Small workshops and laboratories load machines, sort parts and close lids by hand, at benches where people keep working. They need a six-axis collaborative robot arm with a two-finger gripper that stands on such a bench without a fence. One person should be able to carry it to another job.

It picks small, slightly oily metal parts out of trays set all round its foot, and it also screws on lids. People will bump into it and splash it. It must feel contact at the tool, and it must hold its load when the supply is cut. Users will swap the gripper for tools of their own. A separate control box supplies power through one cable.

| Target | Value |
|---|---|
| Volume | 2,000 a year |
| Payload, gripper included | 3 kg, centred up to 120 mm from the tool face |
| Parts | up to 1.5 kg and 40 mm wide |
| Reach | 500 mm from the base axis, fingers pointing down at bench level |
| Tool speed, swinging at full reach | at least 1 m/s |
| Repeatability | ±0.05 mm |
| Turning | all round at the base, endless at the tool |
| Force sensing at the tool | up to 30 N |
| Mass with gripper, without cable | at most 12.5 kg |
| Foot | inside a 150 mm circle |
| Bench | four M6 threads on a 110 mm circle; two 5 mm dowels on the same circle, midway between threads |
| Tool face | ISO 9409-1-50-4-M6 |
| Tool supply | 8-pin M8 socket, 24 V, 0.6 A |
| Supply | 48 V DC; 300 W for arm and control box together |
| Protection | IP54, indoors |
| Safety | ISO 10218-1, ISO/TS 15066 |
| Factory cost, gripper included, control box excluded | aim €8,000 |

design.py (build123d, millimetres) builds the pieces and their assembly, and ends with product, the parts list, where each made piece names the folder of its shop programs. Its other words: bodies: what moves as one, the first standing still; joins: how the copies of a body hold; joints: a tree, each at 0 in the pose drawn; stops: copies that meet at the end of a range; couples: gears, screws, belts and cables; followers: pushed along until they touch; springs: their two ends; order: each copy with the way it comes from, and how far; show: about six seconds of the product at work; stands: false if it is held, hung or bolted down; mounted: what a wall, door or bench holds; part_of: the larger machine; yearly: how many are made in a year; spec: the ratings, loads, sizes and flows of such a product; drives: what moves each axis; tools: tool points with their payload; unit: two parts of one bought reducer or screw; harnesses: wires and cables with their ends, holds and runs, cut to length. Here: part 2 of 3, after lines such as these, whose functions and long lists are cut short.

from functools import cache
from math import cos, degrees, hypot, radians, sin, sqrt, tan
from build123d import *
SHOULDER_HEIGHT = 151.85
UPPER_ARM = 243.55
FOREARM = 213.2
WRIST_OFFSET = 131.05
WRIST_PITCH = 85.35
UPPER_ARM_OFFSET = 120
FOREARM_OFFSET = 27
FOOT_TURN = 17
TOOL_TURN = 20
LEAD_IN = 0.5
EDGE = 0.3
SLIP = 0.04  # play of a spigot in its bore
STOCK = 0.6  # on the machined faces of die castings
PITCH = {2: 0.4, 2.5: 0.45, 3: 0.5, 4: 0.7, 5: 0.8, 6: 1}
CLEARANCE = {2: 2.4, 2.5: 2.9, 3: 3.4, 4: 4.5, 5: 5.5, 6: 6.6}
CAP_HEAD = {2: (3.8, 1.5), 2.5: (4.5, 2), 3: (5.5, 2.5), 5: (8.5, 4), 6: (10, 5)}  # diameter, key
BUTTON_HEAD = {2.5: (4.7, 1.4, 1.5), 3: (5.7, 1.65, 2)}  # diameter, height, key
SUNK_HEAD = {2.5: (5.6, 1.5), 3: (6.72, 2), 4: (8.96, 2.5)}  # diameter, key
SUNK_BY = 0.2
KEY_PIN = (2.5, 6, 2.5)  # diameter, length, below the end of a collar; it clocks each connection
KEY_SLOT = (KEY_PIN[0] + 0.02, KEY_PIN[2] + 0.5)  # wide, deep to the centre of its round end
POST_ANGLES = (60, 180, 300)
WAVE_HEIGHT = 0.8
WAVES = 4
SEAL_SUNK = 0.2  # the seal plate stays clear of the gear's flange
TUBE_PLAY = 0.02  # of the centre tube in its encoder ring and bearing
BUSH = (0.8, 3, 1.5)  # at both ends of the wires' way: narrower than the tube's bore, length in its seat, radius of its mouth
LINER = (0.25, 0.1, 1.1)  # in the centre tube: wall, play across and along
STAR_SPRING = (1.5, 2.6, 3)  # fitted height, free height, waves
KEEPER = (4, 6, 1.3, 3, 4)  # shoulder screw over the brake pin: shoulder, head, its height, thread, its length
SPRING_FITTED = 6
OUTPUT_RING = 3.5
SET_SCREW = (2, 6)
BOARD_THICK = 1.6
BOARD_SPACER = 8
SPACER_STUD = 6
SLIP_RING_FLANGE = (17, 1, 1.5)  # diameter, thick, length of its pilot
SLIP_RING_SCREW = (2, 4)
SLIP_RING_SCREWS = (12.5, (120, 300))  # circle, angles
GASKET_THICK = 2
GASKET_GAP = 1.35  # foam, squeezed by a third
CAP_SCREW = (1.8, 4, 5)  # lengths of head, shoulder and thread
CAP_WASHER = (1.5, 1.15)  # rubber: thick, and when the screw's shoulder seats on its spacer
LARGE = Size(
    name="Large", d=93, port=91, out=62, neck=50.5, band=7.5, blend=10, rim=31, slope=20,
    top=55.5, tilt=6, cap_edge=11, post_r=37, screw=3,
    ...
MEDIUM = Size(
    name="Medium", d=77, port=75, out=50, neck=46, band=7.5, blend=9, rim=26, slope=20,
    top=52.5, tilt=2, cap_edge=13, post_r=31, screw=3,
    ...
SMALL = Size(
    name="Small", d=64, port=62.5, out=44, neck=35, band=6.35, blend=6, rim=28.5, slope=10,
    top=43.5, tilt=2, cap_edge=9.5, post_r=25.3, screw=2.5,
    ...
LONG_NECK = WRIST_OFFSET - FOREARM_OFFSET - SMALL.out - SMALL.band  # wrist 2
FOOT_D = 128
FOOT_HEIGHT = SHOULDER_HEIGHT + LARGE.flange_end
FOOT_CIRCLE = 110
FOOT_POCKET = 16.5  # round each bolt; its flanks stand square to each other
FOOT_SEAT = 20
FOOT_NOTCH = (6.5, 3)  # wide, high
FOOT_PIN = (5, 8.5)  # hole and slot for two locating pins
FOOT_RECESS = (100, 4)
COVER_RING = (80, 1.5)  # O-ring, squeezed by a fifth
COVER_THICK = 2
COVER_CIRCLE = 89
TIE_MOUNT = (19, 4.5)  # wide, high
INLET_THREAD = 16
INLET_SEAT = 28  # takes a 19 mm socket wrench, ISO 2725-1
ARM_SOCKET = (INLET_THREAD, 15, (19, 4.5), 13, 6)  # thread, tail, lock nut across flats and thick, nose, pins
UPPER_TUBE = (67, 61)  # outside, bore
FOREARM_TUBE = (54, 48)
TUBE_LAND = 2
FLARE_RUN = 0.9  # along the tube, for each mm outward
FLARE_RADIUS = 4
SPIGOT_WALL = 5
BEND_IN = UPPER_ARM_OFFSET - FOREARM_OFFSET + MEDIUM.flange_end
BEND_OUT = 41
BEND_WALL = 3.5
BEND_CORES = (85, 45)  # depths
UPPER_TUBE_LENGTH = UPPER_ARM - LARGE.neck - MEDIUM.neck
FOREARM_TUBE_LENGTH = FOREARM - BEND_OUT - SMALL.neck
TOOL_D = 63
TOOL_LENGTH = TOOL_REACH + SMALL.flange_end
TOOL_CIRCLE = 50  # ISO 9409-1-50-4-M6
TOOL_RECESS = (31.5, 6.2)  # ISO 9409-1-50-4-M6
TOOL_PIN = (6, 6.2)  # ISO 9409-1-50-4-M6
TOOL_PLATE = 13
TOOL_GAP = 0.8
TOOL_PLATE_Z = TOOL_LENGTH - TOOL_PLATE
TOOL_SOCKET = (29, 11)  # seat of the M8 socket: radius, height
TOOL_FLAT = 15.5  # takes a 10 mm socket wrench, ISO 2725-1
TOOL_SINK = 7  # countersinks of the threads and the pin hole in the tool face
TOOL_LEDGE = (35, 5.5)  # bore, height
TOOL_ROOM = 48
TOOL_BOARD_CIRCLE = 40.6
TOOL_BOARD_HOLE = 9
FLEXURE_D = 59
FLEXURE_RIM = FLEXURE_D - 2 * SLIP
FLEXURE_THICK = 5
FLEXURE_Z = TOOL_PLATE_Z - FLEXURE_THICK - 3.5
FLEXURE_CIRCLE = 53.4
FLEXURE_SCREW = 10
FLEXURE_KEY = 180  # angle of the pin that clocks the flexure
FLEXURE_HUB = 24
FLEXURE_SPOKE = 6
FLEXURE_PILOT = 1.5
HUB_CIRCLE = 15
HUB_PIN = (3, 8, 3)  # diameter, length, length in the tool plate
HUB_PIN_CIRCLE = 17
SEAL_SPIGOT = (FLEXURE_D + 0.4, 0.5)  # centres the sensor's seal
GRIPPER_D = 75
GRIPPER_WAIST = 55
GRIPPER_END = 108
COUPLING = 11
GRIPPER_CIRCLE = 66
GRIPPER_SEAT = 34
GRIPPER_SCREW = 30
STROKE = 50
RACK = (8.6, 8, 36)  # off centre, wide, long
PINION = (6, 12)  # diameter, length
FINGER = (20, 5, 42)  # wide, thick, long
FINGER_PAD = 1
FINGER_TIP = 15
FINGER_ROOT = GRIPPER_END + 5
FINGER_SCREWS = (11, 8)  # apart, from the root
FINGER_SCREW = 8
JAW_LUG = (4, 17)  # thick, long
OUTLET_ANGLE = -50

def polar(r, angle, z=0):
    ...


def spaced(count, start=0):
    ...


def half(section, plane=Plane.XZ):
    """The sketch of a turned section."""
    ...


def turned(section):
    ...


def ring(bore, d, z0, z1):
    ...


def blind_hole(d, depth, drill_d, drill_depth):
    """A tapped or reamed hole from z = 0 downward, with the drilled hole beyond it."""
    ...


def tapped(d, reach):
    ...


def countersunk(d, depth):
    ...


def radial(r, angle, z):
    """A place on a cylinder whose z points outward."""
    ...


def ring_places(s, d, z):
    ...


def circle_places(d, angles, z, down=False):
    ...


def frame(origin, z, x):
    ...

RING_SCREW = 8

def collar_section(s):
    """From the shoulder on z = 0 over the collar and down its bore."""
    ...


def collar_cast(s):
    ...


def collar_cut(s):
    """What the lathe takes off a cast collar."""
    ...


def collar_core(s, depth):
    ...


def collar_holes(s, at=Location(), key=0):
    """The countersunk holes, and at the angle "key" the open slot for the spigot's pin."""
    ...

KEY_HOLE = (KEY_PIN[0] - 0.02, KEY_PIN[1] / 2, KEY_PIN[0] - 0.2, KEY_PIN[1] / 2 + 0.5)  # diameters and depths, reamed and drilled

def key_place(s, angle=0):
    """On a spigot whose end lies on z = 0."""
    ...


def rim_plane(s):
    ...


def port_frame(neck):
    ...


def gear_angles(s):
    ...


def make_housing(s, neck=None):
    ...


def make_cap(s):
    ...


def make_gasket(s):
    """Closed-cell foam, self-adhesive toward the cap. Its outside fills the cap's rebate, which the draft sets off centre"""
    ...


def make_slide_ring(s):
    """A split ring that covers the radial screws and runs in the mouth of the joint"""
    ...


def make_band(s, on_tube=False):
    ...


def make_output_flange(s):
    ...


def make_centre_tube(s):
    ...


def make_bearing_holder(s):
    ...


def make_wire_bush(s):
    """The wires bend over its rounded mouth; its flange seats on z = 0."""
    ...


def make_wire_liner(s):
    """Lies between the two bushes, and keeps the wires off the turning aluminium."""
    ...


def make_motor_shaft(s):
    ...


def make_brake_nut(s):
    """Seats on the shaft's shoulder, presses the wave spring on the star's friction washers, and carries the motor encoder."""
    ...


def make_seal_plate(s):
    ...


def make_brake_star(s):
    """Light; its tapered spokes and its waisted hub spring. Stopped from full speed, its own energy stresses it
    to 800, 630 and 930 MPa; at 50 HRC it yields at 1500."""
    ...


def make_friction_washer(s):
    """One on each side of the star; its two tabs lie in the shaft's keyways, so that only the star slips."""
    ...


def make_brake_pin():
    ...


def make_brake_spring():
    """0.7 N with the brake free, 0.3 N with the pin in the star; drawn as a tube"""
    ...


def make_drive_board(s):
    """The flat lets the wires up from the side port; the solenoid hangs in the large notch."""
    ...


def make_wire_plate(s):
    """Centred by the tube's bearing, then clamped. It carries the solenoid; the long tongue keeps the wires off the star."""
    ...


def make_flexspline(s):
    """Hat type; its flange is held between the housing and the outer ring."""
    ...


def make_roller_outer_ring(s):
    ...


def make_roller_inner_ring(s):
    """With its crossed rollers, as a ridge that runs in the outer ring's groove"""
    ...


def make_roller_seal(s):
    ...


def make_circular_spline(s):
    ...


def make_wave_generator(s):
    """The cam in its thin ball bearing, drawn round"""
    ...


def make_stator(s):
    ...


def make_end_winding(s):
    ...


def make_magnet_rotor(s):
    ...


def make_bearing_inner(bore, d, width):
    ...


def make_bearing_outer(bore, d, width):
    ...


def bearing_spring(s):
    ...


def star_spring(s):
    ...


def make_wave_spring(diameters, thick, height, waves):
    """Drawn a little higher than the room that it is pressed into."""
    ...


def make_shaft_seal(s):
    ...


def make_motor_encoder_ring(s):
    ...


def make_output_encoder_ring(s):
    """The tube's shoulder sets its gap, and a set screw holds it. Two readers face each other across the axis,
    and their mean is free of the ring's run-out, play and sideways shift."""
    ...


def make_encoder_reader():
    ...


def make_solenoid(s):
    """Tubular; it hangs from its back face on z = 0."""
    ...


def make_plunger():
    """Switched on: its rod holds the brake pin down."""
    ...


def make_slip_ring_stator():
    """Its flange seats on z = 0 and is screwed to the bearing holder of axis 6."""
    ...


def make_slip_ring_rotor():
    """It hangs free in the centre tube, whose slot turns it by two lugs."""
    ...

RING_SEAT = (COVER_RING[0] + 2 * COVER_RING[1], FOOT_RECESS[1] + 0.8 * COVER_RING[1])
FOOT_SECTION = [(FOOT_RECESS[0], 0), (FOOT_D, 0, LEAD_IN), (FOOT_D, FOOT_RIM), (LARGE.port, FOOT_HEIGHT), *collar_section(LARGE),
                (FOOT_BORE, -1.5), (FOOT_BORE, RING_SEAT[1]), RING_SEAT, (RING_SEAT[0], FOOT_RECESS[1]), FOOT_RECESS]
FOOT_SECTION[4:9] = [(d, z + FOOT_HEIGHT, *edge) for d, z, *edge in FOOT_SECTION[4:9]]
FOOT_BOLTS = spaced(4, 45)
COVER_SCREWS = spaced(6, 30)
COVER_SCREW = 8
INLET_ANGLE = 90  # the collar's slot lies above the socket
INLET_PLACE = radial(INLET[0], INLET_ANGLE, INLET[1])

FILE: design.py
def make_foot():
    """The milled edges of the notches and of the seats for bolts and socket are broken 0.3"""
    (pin, deep), r = FOOT_PIN, FOOT_POCKET / 2
    with BuildPart() as foot:
        revolve(half(FOOT_SECTION), Axis.Z)
        with BuildSketch(Plane.XY.offset(FOOT_SEAT)):
            with Locations(*[Rot(0, 0, a) * Pos(FOOT_CIRCLE / 2, 0) * Rot(0, 0, -45) * Pos(-r, -r) for a in FOOT_BOLTS]):
                RectangleRounded(FOOT_D / 3, FOOT_D / 3, r, align=Align.MIN)
        extrude(amount=FOOT_HEIGHT, mode=Mode.SUBTRACT)
        with Locations(*circle_places(FOOT_CIRCLE, FOOT_BOLTS, FOOT_SEAT)):
            Hole(CLEARANCE[6] / 2)
        with BuildSketch():
            with PolarLocations(FOOT_D / 2 + 5, 4):
                SlotCenterToCenter(10, FOOT_NOTCH[0])
        extrude(amount=FOOT_NOTCH[1], mode=Mode.SUBTRACT)
        with BuildSketch():  # hole and slot for the locating pins
            with Locations((FOOT_CIRCLE / 2, 0)):
                Circle(pin / 2)
            with Locations((-FOOT_CIRCLE / 2, 0)):
                SlotCenterToCenter(2, pin)
        extrude(amount=deep, mode=Mode.SUBTRACT)
        add([p * tapped(3, COVER_SCREW - COVER_THICK) for p in circle_places(COVER_CIRCLE, COVER_SCREWS, FOOT_RECESS[1], down=True)],
            mode=Mode.SUBTRACT)
        add(collar_holes(LARGE, Pos(0, 0, FOOT_HEIGHT), INLET_ANGLE), mode=Mode.SUBTRACT)
        add(INLET_PLACE * turned([(0, -22), (INLET_THREAD, -22), (INLET_THREAD, 0), (INLET_SEAT, 0), (INLET_SEAT, 12), (0, 12)]),
            mode=Mode.SUBTRACT)
    return foot.part


def make_foot_cover():
    """Closes the foot from below"""
    with BuildPart() as cover:
        with BuildSketch():
            Circle(FOOT_RECESS[0] / 2 - 0.6)
            with Locations(*[polar(COVER_CIRCLE / 2, a) for a in COVER_SCREWS]):
                Circle(CLEARANCE[3] / 2, mode=Mode.SUBTRACT)
        extrude(amount=COVER_THICK)
    return cover.part


def make_cover_ring():
    with BuildPart() as o_ring:
        Torus(sum(COVER_RING) / 2, COVER_RING[1] / 2)
    return o_ring.part


def make_tie_mount():
    """Holds the wires behind the arm socket"""
    wide, high = TIE_MOUNT
    with BuildPart() as mount:
        with BuildSketch():
            RectangleRounded(wide, wide, 2)
        extrude(amount=1.6)
        Box(7, 7, high, align=(Align.CENTER, Align.CENTER, Align.MIN))
        with Locations((0, 0, 1.6)):
            Box(wide, 4, 1.7, align=(Align.CENTER, Align.CENTER, Align.MIN), mode=Mode.SUBTRACT)
    return mount.part


def tube_section(tube, length, low, high):
    """A tube that flares to a spigot at each end."""
    d, bore = tube

    def end(s):
        land, flare = s.collar_height + TUBE_LAND, (s.port - d) / 2
        outside = [(s.spigot - SLIP, 0, LEAD_IN), (s.spigot - SLIP, s.collar_height), (s.port, s.collar_height), (s.port, land),
                   (d, land + FLARE_RUN * flare)]
        mouth = s.spigot - 2 * SPIGOT_WALL
        inside = [(mouth, 0, EDGE), (mouth, land), (bore, land + abs(mouth - bore))]
        return outside, inside

    def flipped(points):
        return [(d, length - z, *edge) for d, z, *edge in points]

    (low_out, low_in), (high_out, high_in) = end(low), end(high)
    return [low_in[0], *low_out, *flipped(high_out[::-1]), *flipped(high_in), *low_in[:0:-1]]


BEND_KEYS = (90, -90)  # both slots of the elbow bend lie on top
UPPER = (UPPER_TUBE, UPPER_TUBE_LENGTH, LARGE, MEDIUM, (0, 0))
FORE = (FOREARM_TUBE, FOREARM_TUBE_LENGTH, SMALL, SMALL, (BEND_KEYS[1], 180))


def tube_keys(length, low, high, keys):
    return [key_place(low, keys[0]), Pos(0, 0, length) * Rot(180, 0, 0) * key_place(high, keys[1])]


def make_tube(tube, length, low, high, keys):
    with BuildPart() as part:
        revolve(half(tube_section(tube, length, low, high)), Axis.Z)
        fillet(part.edges().filter_by(GeomType.CIRCLE).filter_by(lambda e: abs(2 * e.radius - tube[0]) < 0.01), FLARE_RADIUS)
        for s, z in ((low, low.ring_z), (high, length - high.ring_z)):
            with Locations(*ring_places(s, s.spigot, z)):
                Hole(s.screw / 2, SPIGOT_WALL + 2)
        add([place * blind_hole(*KEY_HOLE) for place in tube_keys(length, low, high, keys)], mode=Mode.SUBTRACT)
    return part.part


BEND_PORTS = ((MEDIUM, frame((0, -BEND_IN, 0), (0, -1, 0), (1, 0, 0))), (SMALL, frame((BEND_OUT, 0, 0), (1, 0, 0), (0, -1, 0))))


@cache
def bend_body(wall):
    """A quarter turn that narrows from the elbow's size to the forearm's."""
    with BuildPart() as body:
        for k in range(9):
            t = radians(k * 90 / 8)
            at = (BEND_OUT * (1 - cos(t)), -BEND_IN * (1 - sin(t)), 0)
            past = {0: -1, 8: 1}.get(k, 0) * STOCK
            with BuildSketch(Plane(at, x_dir=(cos(t), -sin(t), 0), z_dir=(sin(t), cos(t), 0)).offset(past)):
                Circle((MEDIUM.port * cos(t) ** 2 + SMALL.port * sin(t) ** 2) / 2 - wall)
        loft()
        for s, place in BEND_PORTS:
            add(place * (turned(ring(0, s.spigot, 0, 15)) if wall else collar_cast(s)))
    return body.part


@cache
def bend_cores():
    """Two straight cores that end on the curved back wall"""
    first, second = [place * collar_core(s, depth) for (s, place), depth in zip(BEND_PORTS, BEND_CORES)]
    return [core & bend_body(BEND_WALL) for core in (first, second - first)]


def make_elbow_bend():
    with BuildPart() as room:
        for (s, place), depth in zip(BEND_PORTS, BEND_CORES):
            add(place * collar_core(s, depth))
        add(bend_body(BEND_WALL), mode=Mode.INTERSECT)
    with BuildPart() as bend:
        add(bend_body(0))
        add(room.part, mode=Mode.SUBTRACT)
        for (s, place), key in zip(BEND_PORTS, BEND_KEYS):
            add(place * (collar_cut(s) & turned(ring(0, s.port + 2, -5, 20))), mode=Mode.SUBTRACT)
            add(collar_holes(s, place, key), mode=Mode.SUBTRACT)
    return bend.part


# ================================================================ tool flange
TOOL_HOUSING_SECTION = [*[(d, -z, *edge) for d, z, *edge in collar_section(SMALL)[::-1]], (TOOL_D, 0, EDGE),
                        (TOOL_D, TOOL_PLATE_Z - TOOL_GAP),
                        (FLEXURE_D, TOOL_PLATE_Z - TOOL_GAP, EDGE), (FLEXURE_D, FLEXURE_Z), (TOOL_ROOM, FLEXURE_Z),
                        (TOOL_ROOM, TOOL_LEDGE[1]),
                        TOOL_LEDGE, (TOOL_LEDGE[0], 0.5)]
TOOL_BOARD_SCREWS = spaced(3, 60)
FLEXURE_SCREWS = spaced(6, 30)
HUB_SCREWS = spaced(3, 60)
HUB_PINS = spaced(3)
TOOL_SCREWS = spaced(4, 45)
TOOL_SCREW_REACH = 6
FLEXURE_KEY_PLACE = Pos(polar(FLEXURE_CIRCLE / 2, FLEXURE_KEY, FLEXURE_Z))
SOCKET_PLACE = radial(TOOL_SOCKET[0], 0, TOOL_SOCKET[1])


def make_tool_housing():
    with BuildPart() as housing:
        revolve(half(TOOL_HOUSING_SECTION), Axis.Z)
        add(collar_holes(SMALL, Rot(180, 0, 0)), mode=Mode.SUBTRACT)
        with Locations(SOCKET_PLACE):
            Box(TOOL_FLAT, 40, 5, align=(Align.CENTER, Align.CENTER, Align.MIN), mode=Mode.SUBTRACT)
            Hole(4, 8)
        with Locations(*circle_places(TOOL_BOARD_CIRCLE, TOOL_BOARD_SCREWS, TOOL_LEDGE[1])):
            Hole(2.5 / 2, 5)
        add([p * tapped(2.5, FLEXURE_SCREW - FLEXURE_THICK) for p in circle_places(FLEXURE_CIRCLE, FLEXURE_SCREWS, FLEXURE_Z)],
            mode=Mode.SUBTRACT)
        add(FLEXURE_KEY_PLACE * blind_hole(*KEY_HOLE), mode=Mode.SUBTRACT)
    return housing.part


FLEXURE_TOP = TOOL_PLATE_Z + FLEXURE_PILOT - FLEXURE_Z
FLEXURE_SECTION = [(0, 0), (FLEXURE_RIM, 0, LEAD_IN), (FLEXURE_RIM, FLEXURE_THICK), (FLEXURE_HUB - SLIP, FLEXURE_THICK),
                   (FLEXURE_HUB - SLIP, FLEXURE_TOP, LEAD_IN), (0, FLEXURE_TOP)]


def hub_pin_hole(reach):
    """Diameters and depths, reamed and drilled; the pins carry the torque of axis 6."""
    return HUB_PIN[0] + 0.02, reach + 0.1, HUB_PIN[0] - 0.2, reach + 0.7


def flexure_windows():
    with BuildSketch() as windows:
        Circle(TOOL_ROOM / 2 - 0.5)
        Circle(FLEXURE_HUB / 2 + 1, mode=Mode.SUBTRACT)
        with PolarLocations(TOOL_ROOM / 4, 3):
            Rectangle(TOOL_ROOM / 2, FLEXURE_SPOKE, mode=Mode.SUBTRACT)
        fillet(windows.vertices(), 3.3)
    return windows.sketch


def make_sensor_flexure():
    """Three spokes carry the tool plate: 100 MPa at a wrist's peak torque, 210 at 26 N m, more than its brake holds"""
    with BuildPart() as flexure:
        revolve(half(FLEXURE_SECTION), Axis.Z)
        extrude(flexure_windows(), amount=FLEXURE_THICK, mode=Mode.SUBTRACT)
        with Locations(*circle_places(HUB_CIRCLE, HUB_SCREWS, FLEXURE_TOP)):
            Hole(2)
        add([p * blind_hole(*hub_pin_hole(HUB_PIN[1] - HUB_PIN[2])) for p in circle_places(HUB_PIN_CIRCLE, HUB_PINS, FLEXURE_TOP)],
            mode=Mode.SUBTRACT)
        with Locations(*circle_places(FLEXURE_CIRCLE, FLEXURE_SCREWS, FLEXURE_THICK)):
            Hole(CLEARANCE[2.5] / 2)
        with Locations(polar(FLEXURE_CIRCLE / 2, FLEXURE_KEY, FLEXURE_THICK)):
            Hole(KEY_SLOT[0] / 2)
    return flexure.part


TOOL_PLATE_SECTION = [(0, FLEXURE_PILOT), (FLEXURE_HUB, FLEXURE_PILOT), (FLEXURE_HUB, -SEAL_SPIGOT[1], EDGE),
                      (SEAL_SPIGOT[0], -SEAL_SPIGOT[1]), (SEAL_SPIGOT[0], 0), (TOOL_D, 0), (TOOL_D, TOOL_PLATE, LEAD_IN),
                      (TOOL_RECESS[0], TOOL_PLATE, LEAD_IN), (TOOL_RECESS[0], TOOL_PLATE - TOOL_RECESS[1]),
                      (0, TOOL_PLATE - TOOL_RECESS[1])]


def make_tool_plate():
    """The tool face, ISO 9409-1-50-4-M6."""
    pin, deep = TOOL_PIN
    with BuildPart() as plate:
        revolve(half(TOOL_PLATE_SECTION), Axis.Z)
        add([p * tapped(6, TOOL_SCREW_REACH) for p in circle_places(TOOL_CIRCLE, TOOL_SCREWS, TOOL_PLATE)], mode=Mode.SUBTRACT)
        add(Pos(TOOL_CIRCLE / 2, 0, TOOL_PLATE) * blind_hole(pin, deep, pin - 0.2, deep + 1), mode=Mode.SUBTRACT)
        with Locations(*circle_places(TOOL_CIRCLE, [0, *TOOL_SCREWS], TOOL_PLATE)):
            Cone(0, TOOL_SINK / 2, TOOL_SINK / 2, align=(Align.CENTER, Align.CENTER, Align.MAX), mode=Mode.SUBTRACT)
        add([p * blind_hole(*hub_pin_hole(HUB_PIN[2])) for p in circle_places(HUB_PIN_CIRCLE, HUB_PINS, FLEXURE_PILOT, down=True)],
            mode=Mode.SUBTRACT)
        add([p * countersunk(4, TOOL_PLATE) for p in circle_places(HUB_CIRCLE, HUB_SCREWS, TOOL_PLATE - TOOL_RECESS[1])],
            mode=Mode.SUBTRACT)
    return plate.part


SENSOR_SEAL_SECTION = ring(SEAL_SPIGOT[0], TOOL_D - 0.4, 0, 1)


def make_sensor_seal():
    return turned(SENSOR_SEAL_SECTION)


def make_tool_board():
    """Reads the force sensor and serves the tool socket"""
    with BuildPart() as board:
        with BuildSketch():
            Circle(TOOL_ROOM / 2 - 0.5)
            Circle(TOOL_BOARD_HOLE / 2, mode=Mode.SUBTRACT)
            with Locations(*[polar(TOOL_BOARD_CIRCLE / 2, a) for a in TOOL_BOARD_SCREWS]):
                Circle(1.35, mode=Mode.SUBTRACT)
        extrude(amount=BOARD_THICK)
    return board.part


def make_strain_gauges():
    """One foil: two half bridges on each spoke, and on the unstrained hub their reference half and a thermistor"""
    with BuildPart() as foil:
        with BuildSketch():
            Circle(5)
            with PolarLocations(11, 3):
                Rectangle(21, FLEXURE_SPOKE - 1)
        extrude(amount=-0.3)
    return foil.part


def make_socket(thread, tail, nut, nose, pins):
    """A round panel socket with potted leads. It is turned until its key points right, then locked by the nut that seats on z = 0."""
    flats, thick = nut
    with BuildPart() as socket:
        with BuildSketch():
            RegularPolygon(flats / 2, 6, major_radius=False, rotation=30)
        extrude(amount=thick)
        revolve(half([(0, -tail), (thread, -tail, EDGE), (thread, nose, EDGE), (0, nose)]), Axis.Z)
        with Locations((0, 0, nose)):
            with PolarLocations(thread / 4, pins):
                Hole(thread / 20, 4)
    return socket.part


# ================================================================ gripper
PLUG = (9, 17, 15)  # diameter; its elbow above the socket's seat; its tail
TOOL_SOCKET_NOSE = 8
M8_SOCKET = (8, 5, (10, 2.3), TOOL_SOCKET_NOSE, 8)  # thread, tail, lock nut across flats and thick, nose, pins


def make_tool_plug():
    d, elbow, tail = PLUG
    with BuildPart() as plug:
        revolve(half([(8, 2.5), (10, 2.5, EDGE), (10, 10), (d, 10), (d, elbow + 4.5, 1.5), (0, elbow + 4.5), (0, TOOL_SOCKET_NOSE),
                      (8, TOOL_SOCKET_NOSE)]), Axis.Z)
        with Locations(Pos(0, 0, elbow - 1) * Rot(0, 90, 0)):
            Cone(3.9, 3, tail, align=(Align.CENTER, Align.CENTER, Align.MIN))
    return plug.part


COUPLING_GRIP = 4
OUTLET = Rot(0, 0, OUTLET_ANGLE) * Pos(GRIPPER_D / 2 + 4, 0, COUPLING / 2)


def make_coupling():
    with BuildPart() as coupling:
        revolve(half([(0, 0), (TOOL_D + 0.1, 0), (TOOL_D + 0.1, -2, EDGE), (GRIPPER_D, -2, 1), (GRIPPER_D, COUPLING, EDGE), (0, COUPLING)]),
                Axis.Z)
        with Locations(OUTLET * Pos(-1.5, 0, 0)):
            Box(11, 14, 9)
        with Locations(*circle_places(TOOL_CIRCLE, TOOL_SCREWS, COUPLING)):
            CounterBoreHole(CLEARANCE[6] / 2, 5.5, COUPLING - COUPLING_GRIP)
        with Locations(*circle_places(GRIPPER_CIRCLE, spaced(4), COUPLING)):
            Hole(2.5, 9)
        with Locations((TOOL_CIRCLE / 2, 0, 0)):
            Hole(TOOL_PIN[0] / 2 + 0.02, 4.5)
    return coupling.part


def rack_section(play=0.0):
    """A jaw's T-section, across y."""
    with BuildSketch(Plane.XZ) as section:
        with Locations((RACK[0], GRIPPER_END - 6)):
            Rectangle(RACK[1] + 3 + play, 4 + play)
        with Locations((RACK[0], GRIPPER_END - 2)):
            Rectangle(RACK[1] + play, 6)
    return section.sketch


RACK_END = STROKE / 2 + 6


def make_gripper_body():
    r, waist = GRIPPER_D / 2, GRIPPER_WAIST / 2
    with BuildPart() as body:
        with BuildSketch(Plane.XZ):
            with BuildLine():
                Polyline((r, 34), (r, COUPLING + EDGE), (r - EDGE, COUPLING), (0, COUPLING), (0, GRIPPER_END), (r - 4, GRIPPER_END),
                         (r, GRIPPER_END - 9), (r, 88))
                Spline((r, 34), (waist, 60), (r, 88), tangents=[(0, 1), (0, 1), (0, 1)])
            make_face()
        revolve(axis=Axis.Z)
        with BuildSketch(Plane.XY.offset(GRIPPER_SEAT)):
            with PolarLocations(GRIPPER_CIRCLE / 2 + 5, 4):
                SlotCenterToCenter(10, CAP_HEAD[5][0] + 0.4)
        extrude(amount=GRIPPER_SCREW + 5.5, mode=Mode.SUBTRACT)
        with Locations(*circle_places(GRIPPER_CIRCLE, spaced(4), GRIPPER_SEAT)):
            Hole(CLEARANCE[5] / 2)
        for turn in (0, 180):
            way = Rot(0, 0, turn) * Pos(0, RACK_END, 0)
            extrude(way * rack_section(0.1), amount=RACK[2] + STROKE / 2, mode=Mode.SUBTRACT)
        add(make_gripper_pinion(0.08), mode=Mode.SUBTRACT)
        with Locations((0, 0, GRIPPER_END - 6)):
            Box(2 * RACK[0], 3, 4, mode=Mode.SUBTRACT)
    return body.part


def make_gripper_pinion(play=0.0):
    """Drives the two racks against each other"""
    top = GRIPPER_END - 3
    return turned(ring(0, PINION[0] + play, top - PINION[1] - play, top + play))


FINGER_BACK = STROKE / 2 + FINGER_PAD + FINGER[1]
FINGER_SCREW_PLACES = [Pos(x, FINGER_BACK + JAW_LUG[0], FINGER_ROOT + FINGER_SCREWS[1]) * Rot(-90, 0, 0)
                       for x in (-FINGER_SCREWS[0] / 2, FINGER_SCREWS[0] / 2)]


def make_jaw():
    low = (Align.CENTER, Align.MIN, Align.MIN)
    with BuildPart() as jaw:
        extrude(Pos(0, RACK_END, 0) * rack_section(), amount=RACK[2])
        with Locations((0, STROKE / 2, GRIPPER_END + 1.2)):
            Box(FINGER[0], FINGER_PAD + FINGER[1] + JAW_LUG[0], FINGER_ROOT - GRIPPER_END - 1.2, align=low)
        with Locations((RACK[0], STROKE / 2, GRIPPER_END)):
            Box(6, RACK_END - STROKE / 2, 2, align=low)
        with Locations((0, FINGER_BACK, FINGER_ROOT)):
            Box(FINGER[0], *JAW_LUG, align=low)
        chamfer(jaw.edges().group_by(Axis.Z)[-1].sort_by(Axis.Y)[-1], 3)
        with Locations(*FINGER_SCREW_PLACES):
            Hole(CLEARANCE[3] / 2, JAW_LUG[0])
    return jaw.part


def make_finger():
    """Lies flat: y runs from the root to the tip, and its top carries the pad."""
    wide, thick, long = FINGER
    with BuildPart() as finger:
        with BuildSketch() as outline:
            Polygon((-wide / 2, 0), (wide / 2, 0), (wide / 2, JAW_LUG[1]), (FINGER_TIP / 2, long), (-FINGER_TIP / 2, long),
                    (-wide / 2, JAW_LUG[1]), align=None)
            fillet(outline.vertices().group_by(Axis.Y)[-1], 2)
            with Locations((-FINGER_SCREWS[0] / 2, FINGER_SCREWS[1]), (FINGER_SCREWS[0] / 2, FINGER_SCREWS[1])):
                Circle(1.5, mode=Mode.SUBTRACT)
        extrude(amount=thick)
    return finger.part


PAD_CORNERS = [(FINGER[0] / 2 - 0.5, JAW_LUG[1]), (FINGER_TIP / 2 - 0.5, FINGER[2] - 0.5)]
PAD_CORNERS += [(-x, y) for x, y in PAD_CORNERS[::-1]]
PAD_RADIUS = 1.5


def make_finger_pad():
    """Oil-proof rubber, bonded on"""
    with BuildPart() as pad:
        with BuildSketch() as outline:
            Polygon(*PAD_CORNERS, align=None)
            fillet(outline.vertices(), PAD_RADIUS)
        extrude(amount=FINGER_PAD)
    return pad.part


# ================================================================ standard parts
def socket_screw(section, top, key, deep):
    with BuildPart() as screw:
        revolve(half(section), Axis.Z)
        with BuildSketch(Plane.XY.offset(top)):
            RegularPolygon(key / 2, 6, major_radius=False)
        extrude(amount=-deep, mode=Mode.SUBTRACT)
    return screw.part


def make_cap_screw(d, length):
    head, key = CAP_HEAD[d]
    return socket_screw([(0, -length), (d, -length, 0.12 * d), (d, 0), (head, 0), (head, d, 0.1 * d), (0, d)], d, key, 0.55 * d)


def make_foot_bolt():
    """Its end in the bench is left off"""
    return make_cap_screw(6, FOOT_SEAT)


def make_button_screw(d, length):
    head, high, key = BUTTON_HEAD[d]
    return socket_screw([(0, -length), (d, -length, 0.12 * d), (d, 0), (head, 0), (head, 0.2 * high), (0.8 * head, 0.65 * high),
                         (0.48 * head, high), (0, high)],
                        high, key, 0.6 * high)


def make_sunk_screw(d, length):
    head, key = SUNK_HEAD[d]
    return socket_screw([(0, -length), (d, -length, 0.1 * d), (d, (d - head) / 2), (head, 0), (0, 0)], 0, key, 0.44 * d)


def make_set_screw(d, length):
    return socket_screw([(0, -length), (d, -length, 0.12 * d), (d, 0), (0, 0)], 0, 0.45 * d, 0.75 * d)


def make_pin_keeper(s):
    """A shoulder screw whose head keeps the brake pin in the star while the solenoid is off the joint"""
    shoulder, head, high, d, length = KEEPER
    top = s.keeper_length + high
    return socket_screw([(0, -length), (d, -length, 0.12 * d), (d, 0), (shoulder, 0), (shoulder, s.keeper_length), (head, s.keeper_length),
                         (head, top, EDGE), (0, top)], top, 2, 2)


def make_lid_screw(s):
    """A pan head with a hexalobular socket; its shoulder seats on z = 0, so that the cap's plastic bears no preload."""
    high, shoulder, length = CAP_SCREW
    d, head, top = s.screw, s.cap_head, shoulder + high
    with BuildPart() as screw:
        revolve(half([(0, -length), (d, -length, 0.12 * d), (d, 0), (s.cap_shoulder, 0), (s.cap_shoulder, shoulder), (head, shoulder),
                      (head, top), (0, top)]), Axis.Z)
        fillet(screw.edges().filter_by(GeomType.CIRCLE).sort_by(Axis.Z)[-1], 1)
        with BuildSketch(Plane.XY.offset(top)):
            Circle(0.47 * d)
            with PolarLocations(0.52 * d, 6):
                Circle(0.18 * d, mode=Mode.SUBTRACT)
        extrude(amount=-0.45 * d, mode=Mode.SUBTRACT)
    return screw.part


def make_cap_washer(s):
    return turned(ring(s.cap_shoulder, s.cap_head, -CAP_WASHER[0] / 2, CAP_WASHER[0] / 2))


def make_spacer(d, length):
    with BuildPart() as spacer:
        with BuildSketch():
            RegularPolygon((d + 2.5) / 2, 6, major_radius=False, rotation=30)
        extrude(amount=length)
        Cylinder(d / 2, SPACER_STUD, align=(Align.CENTER, Align.CENTER, Align.MAX))
        with Locations((0, 0, length)):
            Hole(d / 2, SPACER_STUD)
    return spacer.part


def make_dowel(d, length):
    return turned([(0, 0), (d, 0, 0.1 * d), (d, length, 0.1 * d), (0, length)])


# ================================================================ where everything stands
ELBOW_HEIGHT = SHOULDER_HEIGHT + UPPER_ARM
FOOT = Rot(0, 0, FOOT_TURN)
BEND = Pos(0, -FOREARM_OFFSET, ELBOW_HEIGHT)
FLIP = Rot(180, 0, 0)


class Joint:
    """One joint in the arm: the bodies of its housing and its output, and the places of its pieces."""

    def __init__(j, name, size, number, at, housing, output, turn=0, neck=None, endless=False):
        j.name, j.size, j.number, j.at, j.neck = name, size, number, at, neck or size.neck
        j.bodies = {"housing": housing, "output": output, "rotor": f"{name} rotor", "star": f"{name} brake star",
                    "pin": f"{name} brake pin", "plunger": f"{name} plunger"}
        s, out, pin = size, at * Rot(0, 0, turn), at * Pos(polar(size.brake_r, size.brake_angle))

        def posts(z):
            return [at * Rot(0, 0, a) * Pos(s.post_r, 0, z) for a in POST_ANGLES]

        def level(z):
            return [at * Pos(0, 0, z)]

        j.places = {
            "housing": {
                "stator": [at], "end winding": [at * Pos(0, 0, s.stack_top), at * Pos(0, 0, s.stack_bottom) * FLIP],
                "rear bearing outer ring": level(s.roof), "seal plate": level(s.gear_seat + SEAL_SUNK),
                "shaft seal": level(s.gear_seat + SEAL_SUNK), "flexspline": [at], "roller outer ring": [at], "roller seal": [at],
                "gear screw": [at * p for p in circle_places(s.gear_circle, gear_angles(s), s.gear_seat - s.hat - s.race_width, down=True)],
                "brake spring": [pin * Pos(0, 0, s.spring_seat)], "drive board": level(s.board),
                "pin keeper": [at * Pos(polar(s.keeper_r, s.keeper_angle, s.keeper_seat))],
                "bearing holder": [at], "tube bearing outer ring": level(s.tube_bearing),
                "encoder reader": [at * Pos(-s.reader_r, 0, s.board) * FLIP,
                                   *[at * p for p in circle_places(2 * s.reader_r, (180, 0), s.board_top)]],
                "board spacer": posts(s.board_top), "wire plate": level(s.plate), "solenoid": [pin * Pos(0, 0, s.plate)],
                "solenoid screw": [pin * Pos(0, 0, s.plate_top)], "cap spacer": posts(s.plate_top),
                "gasket": [at * Location(rim_plane(s)) * Pos(GASKET_GAP * tan(radians(s.slope)), 0, GASKET_GAP - GASKET_THICK)],
                "cap": [at], "cap screw": posts(s.spacer_top), "cap washer": posts(s.cap_pocket + CAP_WASHER[1] / 2)},
            "output": {
                "roller inner ring": [out], "circular spline": [out], "output flange": [out], "centre tube": [out],
                "bearing spring": level(s.gear_face - s.bearing_width - WAVE_HEIGHT),
                "front bearing outer ring": level(s.gear_face - s.bearing_width), "output encoder ring": level(s.output_ring),
                "tube bearing inner ring": level(s.tube_bearing),
                "set screw": [at * radial((s.tube_seat - TUBE_PLAY) / 2 + SET_SCREW[1], 0, s.output_ring + OUTPUT_RING / 2)],
                "flange screw": [out * p for p in circle_places(s.flange_circle, spaced(s.ring_screws), s.flange_head, down=True)]},
            "rotor": {
                "motor shaft": [at], "magnet rotor": [at], "wave generator": [at], "rear bearing inner ring": level(s.roof),
                "front bearing inner ring": level(s.gear_face - s.bearing_width), "friction washer": level(s.ledge) + level(s.star_top),
                "star spring": level(s.clutch_top), "brake nut": [at],
                "motor encoder ring": level(s.motor_ring)},
            "star": {"brake star": [at * Pos(0, 0, s.star) * Rot(0, 0, s.brake_angle + 180 / s.spokes)]},
            "pin": {"brake pin": [pin * Pos(0, 0, s.spring_seat + SPRING_FITTED)]},
            "plunger": {"plunger": [pin * Pos(0, 0, s.plate)]}}
        if not endless:
            j.places["housing"]["upper wire bush"] = level(s.holder_top)
            j.places["output"]["lower wire bush"] = [at * Pos(0, 0, s.hub_end) * FLIP]
            j.places["output"]["wire liner"] = level(s.hub_end + BUSH[1] + LINER[2] / 2)
        j.roles = {role: places for group in j.places.values() for role, places in group.items()}

    def copies(j, *roles):
        return [f"{j.size.name} {role}-{(j.number - 1) * len(j.roles[role]) + k + 1}" for role in roles for k in range(len(j.roles[role]))]

    def copy(j, role):
        return j.copies(role)[0]


JOINTS = BASE, SHOULDER, ELBOW, WRIST_1, WRIST_2, WRIST_3 = (
    Joint("base", LARGE, 1, frame((0, 0, SHOULDER_HEIGHT), (0, 0, 1), (0, -1, 0)), "shoulder link", "foot", turn=FOOT_TURN + 180),
    Joint("shoulder", LARGE, 2, frame((0, -UPPER_ARM_OFFSET, SHOULDER_HEIGHT), (0, -1, 0), (0, 0, 1)), "upper arm", "shoulder link"),
    Joint("elbow", MEDIUM, 1, frame((0, -UPPER_ARM_OFFSET, ELBOW_HEIGHT), (0, -1, 0), (0, 0, -1)), "upper arm", "forearm", turn=180),
    Joint("wrist 1", SMALL, 1, frame((FOREARM, -FOREARM_OFFSET, ELBOW_HEIGHT), (0, 1, 0), (-1, 0, 0)), "forearm", "wrist 1 link"),
    Joint("wrist 2", SMALL, 2, frame((FOREARM, -WRIST_OFFSET, ELBOW_HEIGHT), (-1, 0, 0), (0, 1, 0)), "wrist 1 link", "wrist 2 link",
          turn=-90, neck=LONG_NECK),
    Joint("wrist 3", SMALL, 3, frame((FOREARM + WRIST_PITCH, -WRIST_OFFSET, ELBOW_HEIGHT), (0, 0, 1), (-1, 0, 0)), "wrist 2 link",
          "tool flange", turn=TOOL_TURN + 180, endless=True))
HOUSINGS = dict(zip(JOINTS, ("Large housing-1", "Large housing-2", "Medium housing-1", "Small housing-1", "Long neck housing-1",
                             "Small housing-2")))
TOOL = WRIST_3.at * Rot(0, 0, TOOL_TURN + 180) * Pos(0, 0, SMALL.flange_end) * FLIP
GRIPPER = TOOL * Pos(0, 0, TOOL_LENGTH)
JAWS = [GRIPPER, GRIPPER * Rot(0, 0, 180)]
FINGER_PLACE = Pos(0, FINGER_BACK, FINGER_ROOT) * Rot(90, 0, 0)
UPPER_TUBE_PLACE = SHOULDER.at * port_frame(LARGE.neck)
FOREARM_TUBE_PLACE = BEND * BEND_PORTS[1][1]


class Collar:
    """A collar with its radial screws, its band and the pin in its slot; z points out of it."""

    def __init__(c, size, at, body, on_tube=False, key=0):
        c.size, c.at, c.body, c.key = size, at, body, at * key_place(size, key)
        c.roles = {"ring screw": [at * p for p in ring_places(size, size.collar - 2 * SUNK_BY, size.ring_z)]}
        c.roles.update({"tube band": [at]} if on_tube else {"slide ring": [at * Rot(0, 0, 180)], "band": [at]})

    def copies(c, role):
        before = sum(len(k.roles.get(role, ())) for k in COLLARS[:COLLARS.index(c)] if k.size is c.size)
        return [f"{c.size.name} {role}-{before + k + 1}" for k in range(len(c.roles[role]))]


def side_port(j, on_tube=False):
    return Collar(j.size, j.at * port_frame(j.neck), j.bodies["housing"], on_tube)


COLLARS = [Collar(LARGE, FOOT * Pos(0, 0, FOOT_HEIGHT), "foot", key=INLET_ANGLE), side_port(BASE), side_port(SHOULDER, True),
           side_port(ELBOW, True), Collar(MEDIUM, BEND * BEND_PORTS[0][1], "forearm", key=BEND_KEYS[0]),
           Collar(SMALL, FOREARM_TUBE_PLACE, "forearm", True, BEND_KEYS[1]),
           side_port(WRIST_1, True), side_port(WRIST_2), side_port(WRIST_3), Collar(SMALL, TOOL * FLIP, "tool flange")]
KEY_PLACES = [*[c.key for c in COLLARS], TOOL * FLEXURE_KEY_PLACE]
KEYED = [BASE.copy("output flange"), SHOULDER.copy("output flange"), "Upper tube-1", "Upper tube-1", ELBOW.copy("output flange"),
         "Forearm tube-1", "Forearm tube-1", *[j.copy("output flange") for j in JOINTS[3:]], "Tool housing-1"]  # they hold the pins
SLIP_RING_PLACE = WRIST_3.at * Pos(0, 0, SMALL.holder_top)
MOUNT_PLACE = FOOT * Pos(0, 8, FOOT_RECESS[1])
COVER_PLACE = FOOT * Pos(0, 0, FOOT_RECESS[1] - COVER_THICK)

@cache
def shapes(s):
    """The pieces that all joints of one size share."""
    shaft, tube = (s.journal, s.bearing_d, s.bearing_width), (s.tube_seat, *s.steady[1:])
    inner, outer = make_bearing_inner(*shaft), make_bearing_outer(*shaft)
    return {
        "stator": make_stator(s), "end winding": make_end_winding(s), "magnet rotor": make_magnet_rotor(s),
        "motor shaft": make_motor_shaft(s), "rear bearing inner ring": inner, "rear bearing outer ring": outer,
        "front bearing inner ring": inner, "front bearing outer ring": outer,
        "tube bearing inner ring": make_bearing_inner(*tube), "tube bearing outer ring": make_bearing_outer(*tube),
        "bearing spring": make_wave_spring(bearing_spring(s), s.wave[0], WAVE_HEIGHT, WAVES),
        "star spring": make_wave_spring(star_spring(s), s.star_spring[0], STAR_SPRING[0], STAR_SPRING[2]),
        "bearing holder": make_bearing_holder(s), "seal plate": make_seal_plate(s), "shaft seal": make_shaft_seal(s),
        "flexspline": make_flexspline(s), "roller outer ring": make_roller_outer_ring(s), "roller inner ring": make_roller_inner_ring(s),
        "roller seal": make_roller_seal(s), "circular spline": make_circular_spline(s), "wave generator": make_wave_generator(s),
        "gear screw": make_cap_screw(s.screw, s.gear_screw), "flange screw": make_cap_screw(s.screw, s.flange_screw),
        "output flange": make_output_flange(s), "centre tube": make_centre_tube(s), "friction washer": make_friction_washer(s),
        "brake star": make_brake_star(s), "pin keeper": make_pin_keeper(s), "brake nut": make_brake_nut(s),
        "brake pin": make_brake_pin(), "brake spring": make_brake_spring(), "solenoid": make_solenoid(s), "plunger": make_plunger(),
        "solenoid screw": make_button_screw(s.screw, 5), "motor encoder ring": make_motor_encoder_ring(s),
        "output encoder ring": make_output_encoder_ring(s), "set screw": make_set_screw(*SET_SCREW),
        "encoder reader": make_encoder_reader(), "drive board": make_drive_board(s), "board spacer": make_spacer(s.screw, BOARD_SPACER),
        "wire plate": make_wire_plate(s), "cap spacer": make_spacer(s.screw, s.cap_spacer),
        "upper wire bush": make_wire_bush(s), "lower wire bush": make_wire_bush(s), "wire liner": make_wire_liner(s),
        "gasket": make_gasket(s), "cap": make_cap(s), "cap screw": make_lid_screw(s), "cap washer": make_cap_washer(s),
        "ring screw": make_sunk_screw(s.screw, RING_SCREW), "slide ring": make_slide_ring(s), "band": make_band(s),
        "tube band": make_band(s, on_tube=True)}


def fitted(s, role):
    return [place * shapes(s)[role] for owner in (*JOINTS, *COLLARS) if owner.size is s for place in owner.roles.get(role, ())]


def each(places, piece, at=Location()):
    return [at * place * piece for place in places]


if __name__ == "__main__":
    assembly = Compound(children=[
        FOOT * make_foot(),  # Foot-1
        *each(circle_places(FOOT_CIRCLE, FOOT_BOLTS, FOOT_SEAT), make_foot_bolt(), FOOT),  # Foot bolt
        COVER_PLACE * make_foot_cover(),  # Foot cover-1
        *each(circle_places(COVER_CIRCLE, COVER_SCREWS, 0, down=True), make_button_screw(3, COVER_SCREW), COVER_PLACE),  # Cover screw
        FOOT * Pos(0, 0, (FOOT_RECESS[1] + RING_SEAT[1]) / 2) * make_cover_ring(),  # Cover O-ring-1
        MOUNT_PLACE * make_tie_mount(),  # Tie mount-1
        FOOT * INLET_PLACE * make_socket(*ARM_SOCKET),  # Arm socket-1
        *each([BASE.at, SHOULDER.at], make_housing(LARGE)),  # Large housing
        UPPER_TUBE_PLACE * make_tube(*UPPER),  # Upper tube-1
        ELBOW.at * make_housing(MEDIUM),  # Medium housing-1
        BEND * make_elbow_bend(),  # Elbow bend-1
        FOREARM_TUBE_PLACE * make_tube(*FORE),  # Forearm tube-1
        *each([WRIST_1.at, WRIST_3.at], make_housing(SMALL)),  # Small housing
        WRIST_2.at * make_housing(SMALL, LONG_NECK),  # Long neck housing-1
        *fitted(LARGE, "stator"),  # Large stator
        *fitted(LARGE, "end winding"),  # Large end winding
        *fitted(LARGE, "magnet rotor"),  # Large magnet rotor
        *fitted(LARGE, "motor shaft"),  # Large motor shaft
        *fitted(LARGE, "bearing spring"),  # Large bearing spring
        *fitted(LARGE, "rear bearing inner ring"),  # Large rear bearing inner ring
        *fitted(LARGE, "rear bearing outer ring"),  # Large rear bearing outer ring
        *fitted(LARGE, "front bearing inner ring"),  # Large front bearing inner ring
        *fitted(LARGE, "front bearing outer ring"),  # Large front bearing outer ring
        *fitted(LARGE, "seal plate"),  # Large seal plate
        *fitted(LARGE, "shaft seal"),  # Large shaft seal
        *fitted(LARGE, "wave generator"),  # Large wave generator
        *fitted(LARGE, "flexspline"),  # Large flexspline
        *fitted(LARGE, "circular spline"),  # Large circular spline
        *fitted(LARGE, "roller outer ring"),  # Large roller outer ring
        *fitted(LARGE, "roller inner ring"),  # Large roller inner ring
        *fitted(LARGE, "roller seal"),  # Large roller seal
        *fitted(LARGE, "gear screw"),  # Large gear screw
        *fitted(LARGE, "output flange"),  # Large output flange
        *fitted(LARGE, "centre tube"),  # Large centre tube
        *fitted(LARGE, "flange screw"),  # Large flange screw
        *fitted(LARGE, "friction washer"),  # Large friction washer
        *fitted(LARGE, "brake star"),  # Large brake star
        *fitted(LARGE, "star spring"),  # Large star spring
        *fitted(LARGE, "brake nut"),  # Large brake nut
        *fitted(LARGE, "brake pin"),  # Large brake pin
        *fitted(LARGE, "brake spring"),  # Large brake spring
        *fitted(LARGE, "pin keeper"),  # Large pin keeper
        *fitted(LARGE, "solenoid"),  # Large solenoid
        *fitted(LARGE, "plunger"),  # Large plunger
        *fitted(LARGE, "solenoid screw"),  # Large solenoid screw
        *fitted(LARGE, "motor encoder ring"),  # Large motor encoder ring
        *fitted(LARGE, "output encoder ring"),  # Large output encoder ring
        *fitted(LARGE, "set screw"),  # Large set screw
        *fitted(LARGE, "encoder reader"),  # Large encoder reader
        *fitted(LARGE, "drive board"),  # Large drive board
        *fitted(LARGE, "board spacer"),  # Large board spacer
        *fitted(LARGE, "wire plate"),  # Large wire plate
        *fitted(LARGE, "bearing holder"),  # Large bearing holder
        *fitted(LARGE, "tube bearing inner ring"),  # Large tube bearing inner ring
        *fitted(LARGE, "tube bearing outer ring"),  # Large tube bearing outer ring
        *fitted(LARGE, "upper wire bush"),  # Large upper wire bush
        *fitted(LARGE, "lower wire bush"),  # Large lower wire bush
        *fitted(LARGE, "wire liner"),  # Large wire liner
        *fitted(LARGE, "cap spacer"),  # Large cap spacer
        *fitted(LARGE, "gasket"),  # Large gasket
        *fitted(LARGE, "cap"),  # Large cap
        *fitted(LARGE, "cap screw"),  # Large cap screw
        *fitted(LARGE, "cap washer"),  # Large cap washer
        *fitted(LARGE, "ring screw"),  # Large ring screw
        *fitted(LARGE, "slide ring"),  # Large slide ring
        *fitted(LARGE, "band"),  # Large band
        *fitted(LARGE, "tube band"),  # Large tube band
        *fitted(MEDIUM, "stator"),  # Medium stator
        *fitted(MEDIUM, "end winding"),  # Medium end winding
        *fitted(MEDIUM, "magnet rotor"),  # Medium magnet rotor
        *fitted(MEDIUM, "motor shaft"),  # Medium motor shaft
        *fitted(MEDIUM, "bearing spring"),  # Medium bearing spring
        *fitted(MEDIUM, "rear bearing inner ring"),  # Medium rear bearing inner ring
        *fitted(MEDIUM, "rear bearing outer ring"),  # Medium rear bearing outer ring
        *fitted(MEDIUM, "front bearing inner ring"),  # Medium front bearing inner ring
        *fitted(MEDIUM, "front bearing outer ring"),  # Medium front bearing outer ring
        *fitted(MEDIUM, "seal plate"),  # Medium seal plate
        *fitted(MEDIUM, "shaft seal"),  # Medium shaft seal
        *fitted(MEDIUM, "wave generator"),  # Medium wave generator
        *fitted(MEDIUM, "flexspline"),  # Medium flexspline
        *fitted(MEDIUM, "circular spline"),  # Medium circular spline
        *fitted(MEDIUM, "roller outer ring"),  # Medium roller outer ring
        *fitted(MEDIUM, "roller inner ring"),  # Medium roller inner ring
        *fitted(MEDIUM, "roller seal"),  # Medium roller seal
        *fitted(MEDIUM, "gear screw"),  # Medium gear screw
        *fitted(MEDIUM, "output flange"),  # Medium output flange
        *fitted(MEDIUM, "centre tube"),  # Medium centre tube
        *fitted(MEDIUM, "flange screw"),  # Medium flange screw
        *fitted(MEDIUM, "friction washer"),  # Medium friction washer
        *fitted(MEDIUM, "brake star"),  # Medium brake star
        *fitted(MEDIUM, "star spring"),  # Medium star spring
        *fitted(MEDIUM, "brake nut"),  # Medium brake nut
        *fitted(MEDIUM, "brake pin"),  # Medium brake pin
        *fitted(MEDIUM, "brake spring"),  # Medium brake spring
        *fitted(MEDIUM, "pin keeper"),  # Medium pin keeper
        *fitted(MEDIUM, "solenoid"),  # Medium solenoid
        *fitted(MEDIUM, "plunger"),  # Medium plunger
        *fitted(MEDIUM, "solenoid screw"),  # Medium solenoid screw
        *fitted(MEDIUM, "motor encoder ring"),  # Medium motor encoder ring
        *fitted(MEDIUM, "output encoder ring"),  # Medium output encoder ring
        *fitted(MEDIUM, "set screw"),  # Medium set screw
        *fitted(MEDIUM, "encoder reader"),  # Medium encoder reader
        *fitted(MEDIUM, "drive board"),  # Medium drive board
        *fitted(MEDIUM, "board spacer"),  # Medium board spacer
        *fitted(MEDIUM, "wire plate"),  # Medium wire plate
        *fitted(MEDIUM, "bearing holder"),  # Medium bearing holder
        *fitted(MEDIUM, "tube bearing inner ring"),  # Medium tube bearing inner ring
        *fitted(MEDIUM, "tube bearing outer ring"),  # Medium tube bearing outer ring
        *fitted(MEDIUM, "upper wire bush"),  # Medium upper wire bush
        *fitted(MEDIUM, "lower wire bush"),  # Medium lower wire bush
        *fitted(MEDIUM, "wire liner"),  # Medium wire liner
        *fitted(MEDIUM, "cap spacer"),  # Medium cap spacer
        *fitted(MEDIUM, "gasket"),  # Medium gasket
        *fitted(MEDIUM, "cap"),  # Medium cap
        *fitted(MEDIUM, "cap screw"),  # Medium cap screw
        *fitted(MEDIUM, "cap washer"),  # Medium cap washer
        *fitted(MEDIUM, "ring screw"),  # Medium ring screw
        *fitted(MEDIUM, "slide ring"),  # Medium slide ring
        *fitted(MEDIUM, "band"),  # Medium band
        *fitted(MEDIUM, "tube band"),  # Medium tube band
        *fitted(SMALL, "stator"),  # Small stator
        *fitted(SMALL, "end winding"),  # Small end winding
        *fitted(SMALL, "magnet rotor"),  # Small magnet rotor
        *fitted(SMALL, "motor shaft"),  # Small motor shaft
        *fitted(SMALL, "bearing spring"),  # Small bearing spring
        *fitted(SMALL, "rear bearing inner ring"),  # Small rear bearing inner ring
        *fitted(SMALL, "rear bearing outer ring"),  # Small rear bearing outer ring
        *fitted(SMALL, "front bearing inner ring"),  # Small front bearing inner ring
        *fitted(SMALL, "front bearing outer ring"),  # Small front bearing outer ring
        *fitted(SMALL, "seal plate"),  # Small seal plate
        *fitted(SMALL, "shaft seal"),  # Small shaft seal
        *fitted(SMALL, "wave generator"),  # Small wave generator
        *fitted(SMALL, "flexspline"),  # Small flexspline
        *fitted(SMALL, "circular spline"),  # Small circular spline
        *fitted(SMALL, "roller outer ring"),  # Small roller outer ring
        *fitted(SMALL, "roller inner ring"),  # Small roller inner ring
        *fitted(SMALL, "roller seal"),  # Small roller seal
        *fitted(SMALL, "gear screw"),  # Small gear screw
        *fitted(SMALL, "output flange"),  # Small output flange
        *fitted(SMALL, "centre tube"),  # Small centre tube
        *fitted(SMALL, "flange screw"),  # Small flange screw
        *fitted(SMALL, "friction washer"),  # Small friction washer
        *fitted(SMALL, "brake star"),  # Small brake star
        *fitted(SMALL, "star spring"),  # Small star spring
        *fitted(SMALL, "brake nut"),  # Small brake nut
        *fitted(SMALL, "brake pin"),  # Small brake pin
        *fitted(SMALL, "brake spring"),  # Small brake spring
        *fitted(SMALL, "pin keeper"),  # Small pin keeper
        *fitted(SMALL, "solenoid"),  # Small solenoid
        *fitted(SMALL, "plunger"),  # Small plunger
        *fitted(SMALL, "solenoid screw"),  # Small solenoid screw
        *fitted(SMALL, "motor encoder ring"),  # Small motor encoder ring
        *fitted(SMALL, "output encoder ring"),  # Small output encoder ring
        *fitted(SMALL, "set screw"),  # Small set screw
        *fitted(SMALL, "encoder reader"),  # Small encoder reader
        *fitted(SMALL, "drive board"),  # Small drive board
        *fitted(SMALL, "board spacer"),  # Small board spacer
        *fitted(SMALL, "wire plate"),  # Small wire plate
        *fitted(SMALL, "bearing holder"),  # Small bearing holder
        *fitted(SMALL, "tube bearing inner ring"),  # Small tube bearing inner ring
        *fitted(SMALL, "tube bearing outer ring"),  # Small tube bearing outer ring
        *fitted(SMALL, "upper wire bush"),  # Small upper wire bush
        *fitted(SMALL, "lower wire bush"),  # Small lower wire bush
        *fitted(SMALL, "wire liner"),  # Small wire liner
        *fitted(SMALL, "cap spacer"),  # Small cap spacer
        *fitted(SMALL, "gasket"),  # Small gasket
        *fitted(SMALL, "cap"),  # Small cap
        *fitted(SMALL, "cap screw"),  # Small cap screw
        *fitted(SMALL, "cap washer"),  # Small cap washer
        *fitted(SMALL, "ring screw"),  # Small ring screw
        *fitted(SMALL, "slide ring"),  # Small slide ring
        *fitted(SMALL, "band"),  # Small band
        *fitted(SMALL, "tube band"),  # Small tube band
        *each([place * Pos(0, 0, -KEY_HOLE[1]) for place in KEY_PLACES], make_dowel(*KEY_PIN[:2])),  # Key pin
        SLIP_RING_PLACE * make_slip_ring_stator(),  # Slip ring stator-1
        SLIP_RING_PLACE * Rot(0, 0, TOOL_TURN) * make_slip_ring_rotor(),  # Slip ring rotor-1
        *each(circle_places(*SLIP_RING_SCREWS, SLIP_RING_FLANGE[1]), make_cap_screw(*SLIP_RING_SCREW), SLIP_RING_PLACE),  # Slip ring screw
        TOOL * make_tool_housing(),  # Tool housing-1
        TOOL * SOCKET_PLACE * make_socket(*M8_SOCKET),  # Tool socket-1
        TOOL * Pos(0, 0, TOOL_LEDGE[1]) * make_tool_board(),  # Tool board-1
        *each(circle_places(TOOL_BOARD_CIRCLE, TOOL_BOARD_SCREWS, TOOL_LEDGE[1] + BOARD_THICK), make_button_screw(2.5, 5), TOOL),  # Tool board screw
        TOOL * Pos(0, 0, FLEXURE_Z) * make_sensor_flexure(),  # Sensor flexure-1
        TOOL * Pos(0, 0, FLEXURE_Z) * make_strain_gauges(),  # Strain gauges-1
        *each(circle_places(FLEXURE_CIRCLE, FLEXURE_SCREWS, FLEXURE_Z + FLEXURE_THICK), make_cap_screw(2.5, FLEXURE_SCREW), TOOL),  # Flexure screw
        TOOL * Pos(0, 0, TOOL_PLATE_Z - (TOOL_GAP + 1) / 2) * make_sensor_seal(),  # Sensor seal-1
        TOOL * Pos(0, 0, TOOL_PLATE_Z) * make_tool_plate(),  # Tool plate-1
        *each(circle_places(HUB_CIRCLE, HUB_SCREWS, -TOOL_RECESS[1] - SUNK_BY), make_sunk_screw(4, 12), GRIPPER),  # Hub screw
        *each(circle_places(HUB_PIN_CIRCLE, HUB_PINS, TOOL_PLATE_Z + FLEXURE_PILOT + HUB_PIN[2], down=True), make_dowel(*HUB_PIN[:2]), TOOL),  # Hub pin
        GRIPPER * Pos(TOOL_CIRCLE / 2, 0, -6) * make_dowel(TOOL_PIN[0], 10),  # Tool pin-1
        GRIPPER * make_coupling(),  # Gripper coupling-1
        *each(circle_places(TOOL_CIRCLE, TOOL_SCREWS, COUPLING_GRIP), make_cap_screw(6, 10), GRIPPER),  # Coupling screw
        GRIPPER * make_gripper_body(),  # Gripper body-1
        *each(circle_places(GRIPPER_CIRCLE, spaced(4), GRIPPER_SEAT), make_cap_screw(5, GRIPPER_SCREW), GRIPPER),  # Gripper screw
        GRIPPER * make_gripper_pinion(),  # Gripper pinion-1
        *each(JAWS, make_jaw()),  # Gripper jaw
        *each([jaw * FINGER_PLACE for jaw in JAWS], make_finger()),  # Finger
        *each([jaw * FINGER_PLACE * Pos(0, 0, FINGER[1]) for jaw in JAWS], make_finger_pad()),  # Finger pad
        *each([jaw * place for jaw in JAWS for place in FINGER_SCREW_PLACES], make_button_screw(3, FINGER_SCREW)),  # Finger screw
        TOOL * SOCKET_PLACE * make_tool_plug(),  # Tool plug-1
    ])


# ================================================================ pieces
def spot(at, *point):
    return [round(v, 3) for v in (at * Pos(*point)).position]


def way(at, *direction):
    return [round(v, 6) for v in (at * Pos(*direction)).position - at.position]


def made(name, material, finish, **more):
    return {name: {"folder": name.lower().replace(" ", "_"), "material": material, "finish": finish, **more}}


def unit(name, material, finish, grams, **more):
    return {"bought": name, "material": material, "finish": finish, "grams": grams, **more}


def thread(d, start, end, male=False, pitch=None):
    return {"male": male, "d": d, "pitch": pitch or PITCH[d], "from": list(start), "to": list(end)}


def spacer(d, length):
    return unit(f"male-female hexagon standoff M{d} x {length} + {SPACER_STUD}, {d + 2.5:g} across flats, brass", "brass", "nickel",
                round(0.07 * d * length, 1),
                threads=[thread(d, (0, 0, 0), (0, 0, -SPACER_STUD), male=True), thread(d, (0, 0, length), (0, 0, length - SPACER_STUD))])


GREY, BLUE, BRIGHT, BLACK = "#6e7072 paint", "#78aac6 plastic", "aluminium", "#1b1b1d paint"
CAST, BAR, SHEET = "aluminium A380", "aluminium 6061-T6", "aluminium 5052-H32"
GRAMS = {"flexspline": (70, 48, 27), "roller outer ring": (216, 128, 73), "roller inner ring": (207, 96, 66),
         "circular spline": (120, 80, 35), "wave generator": (95, 75, 10), "stator": (150, 80, 47), "end winding": (28, 15, 7),
         "magnet rotor": (70, 46, 29), "motor encoder ring": (4, 3.5, 3), "output encoder ring": (18, 14, 10),
         "tube bearing inner ring": (1.3, 0.8, 0.5), "tube bearing outer ring": (2.2, 1.4, 0.8)}
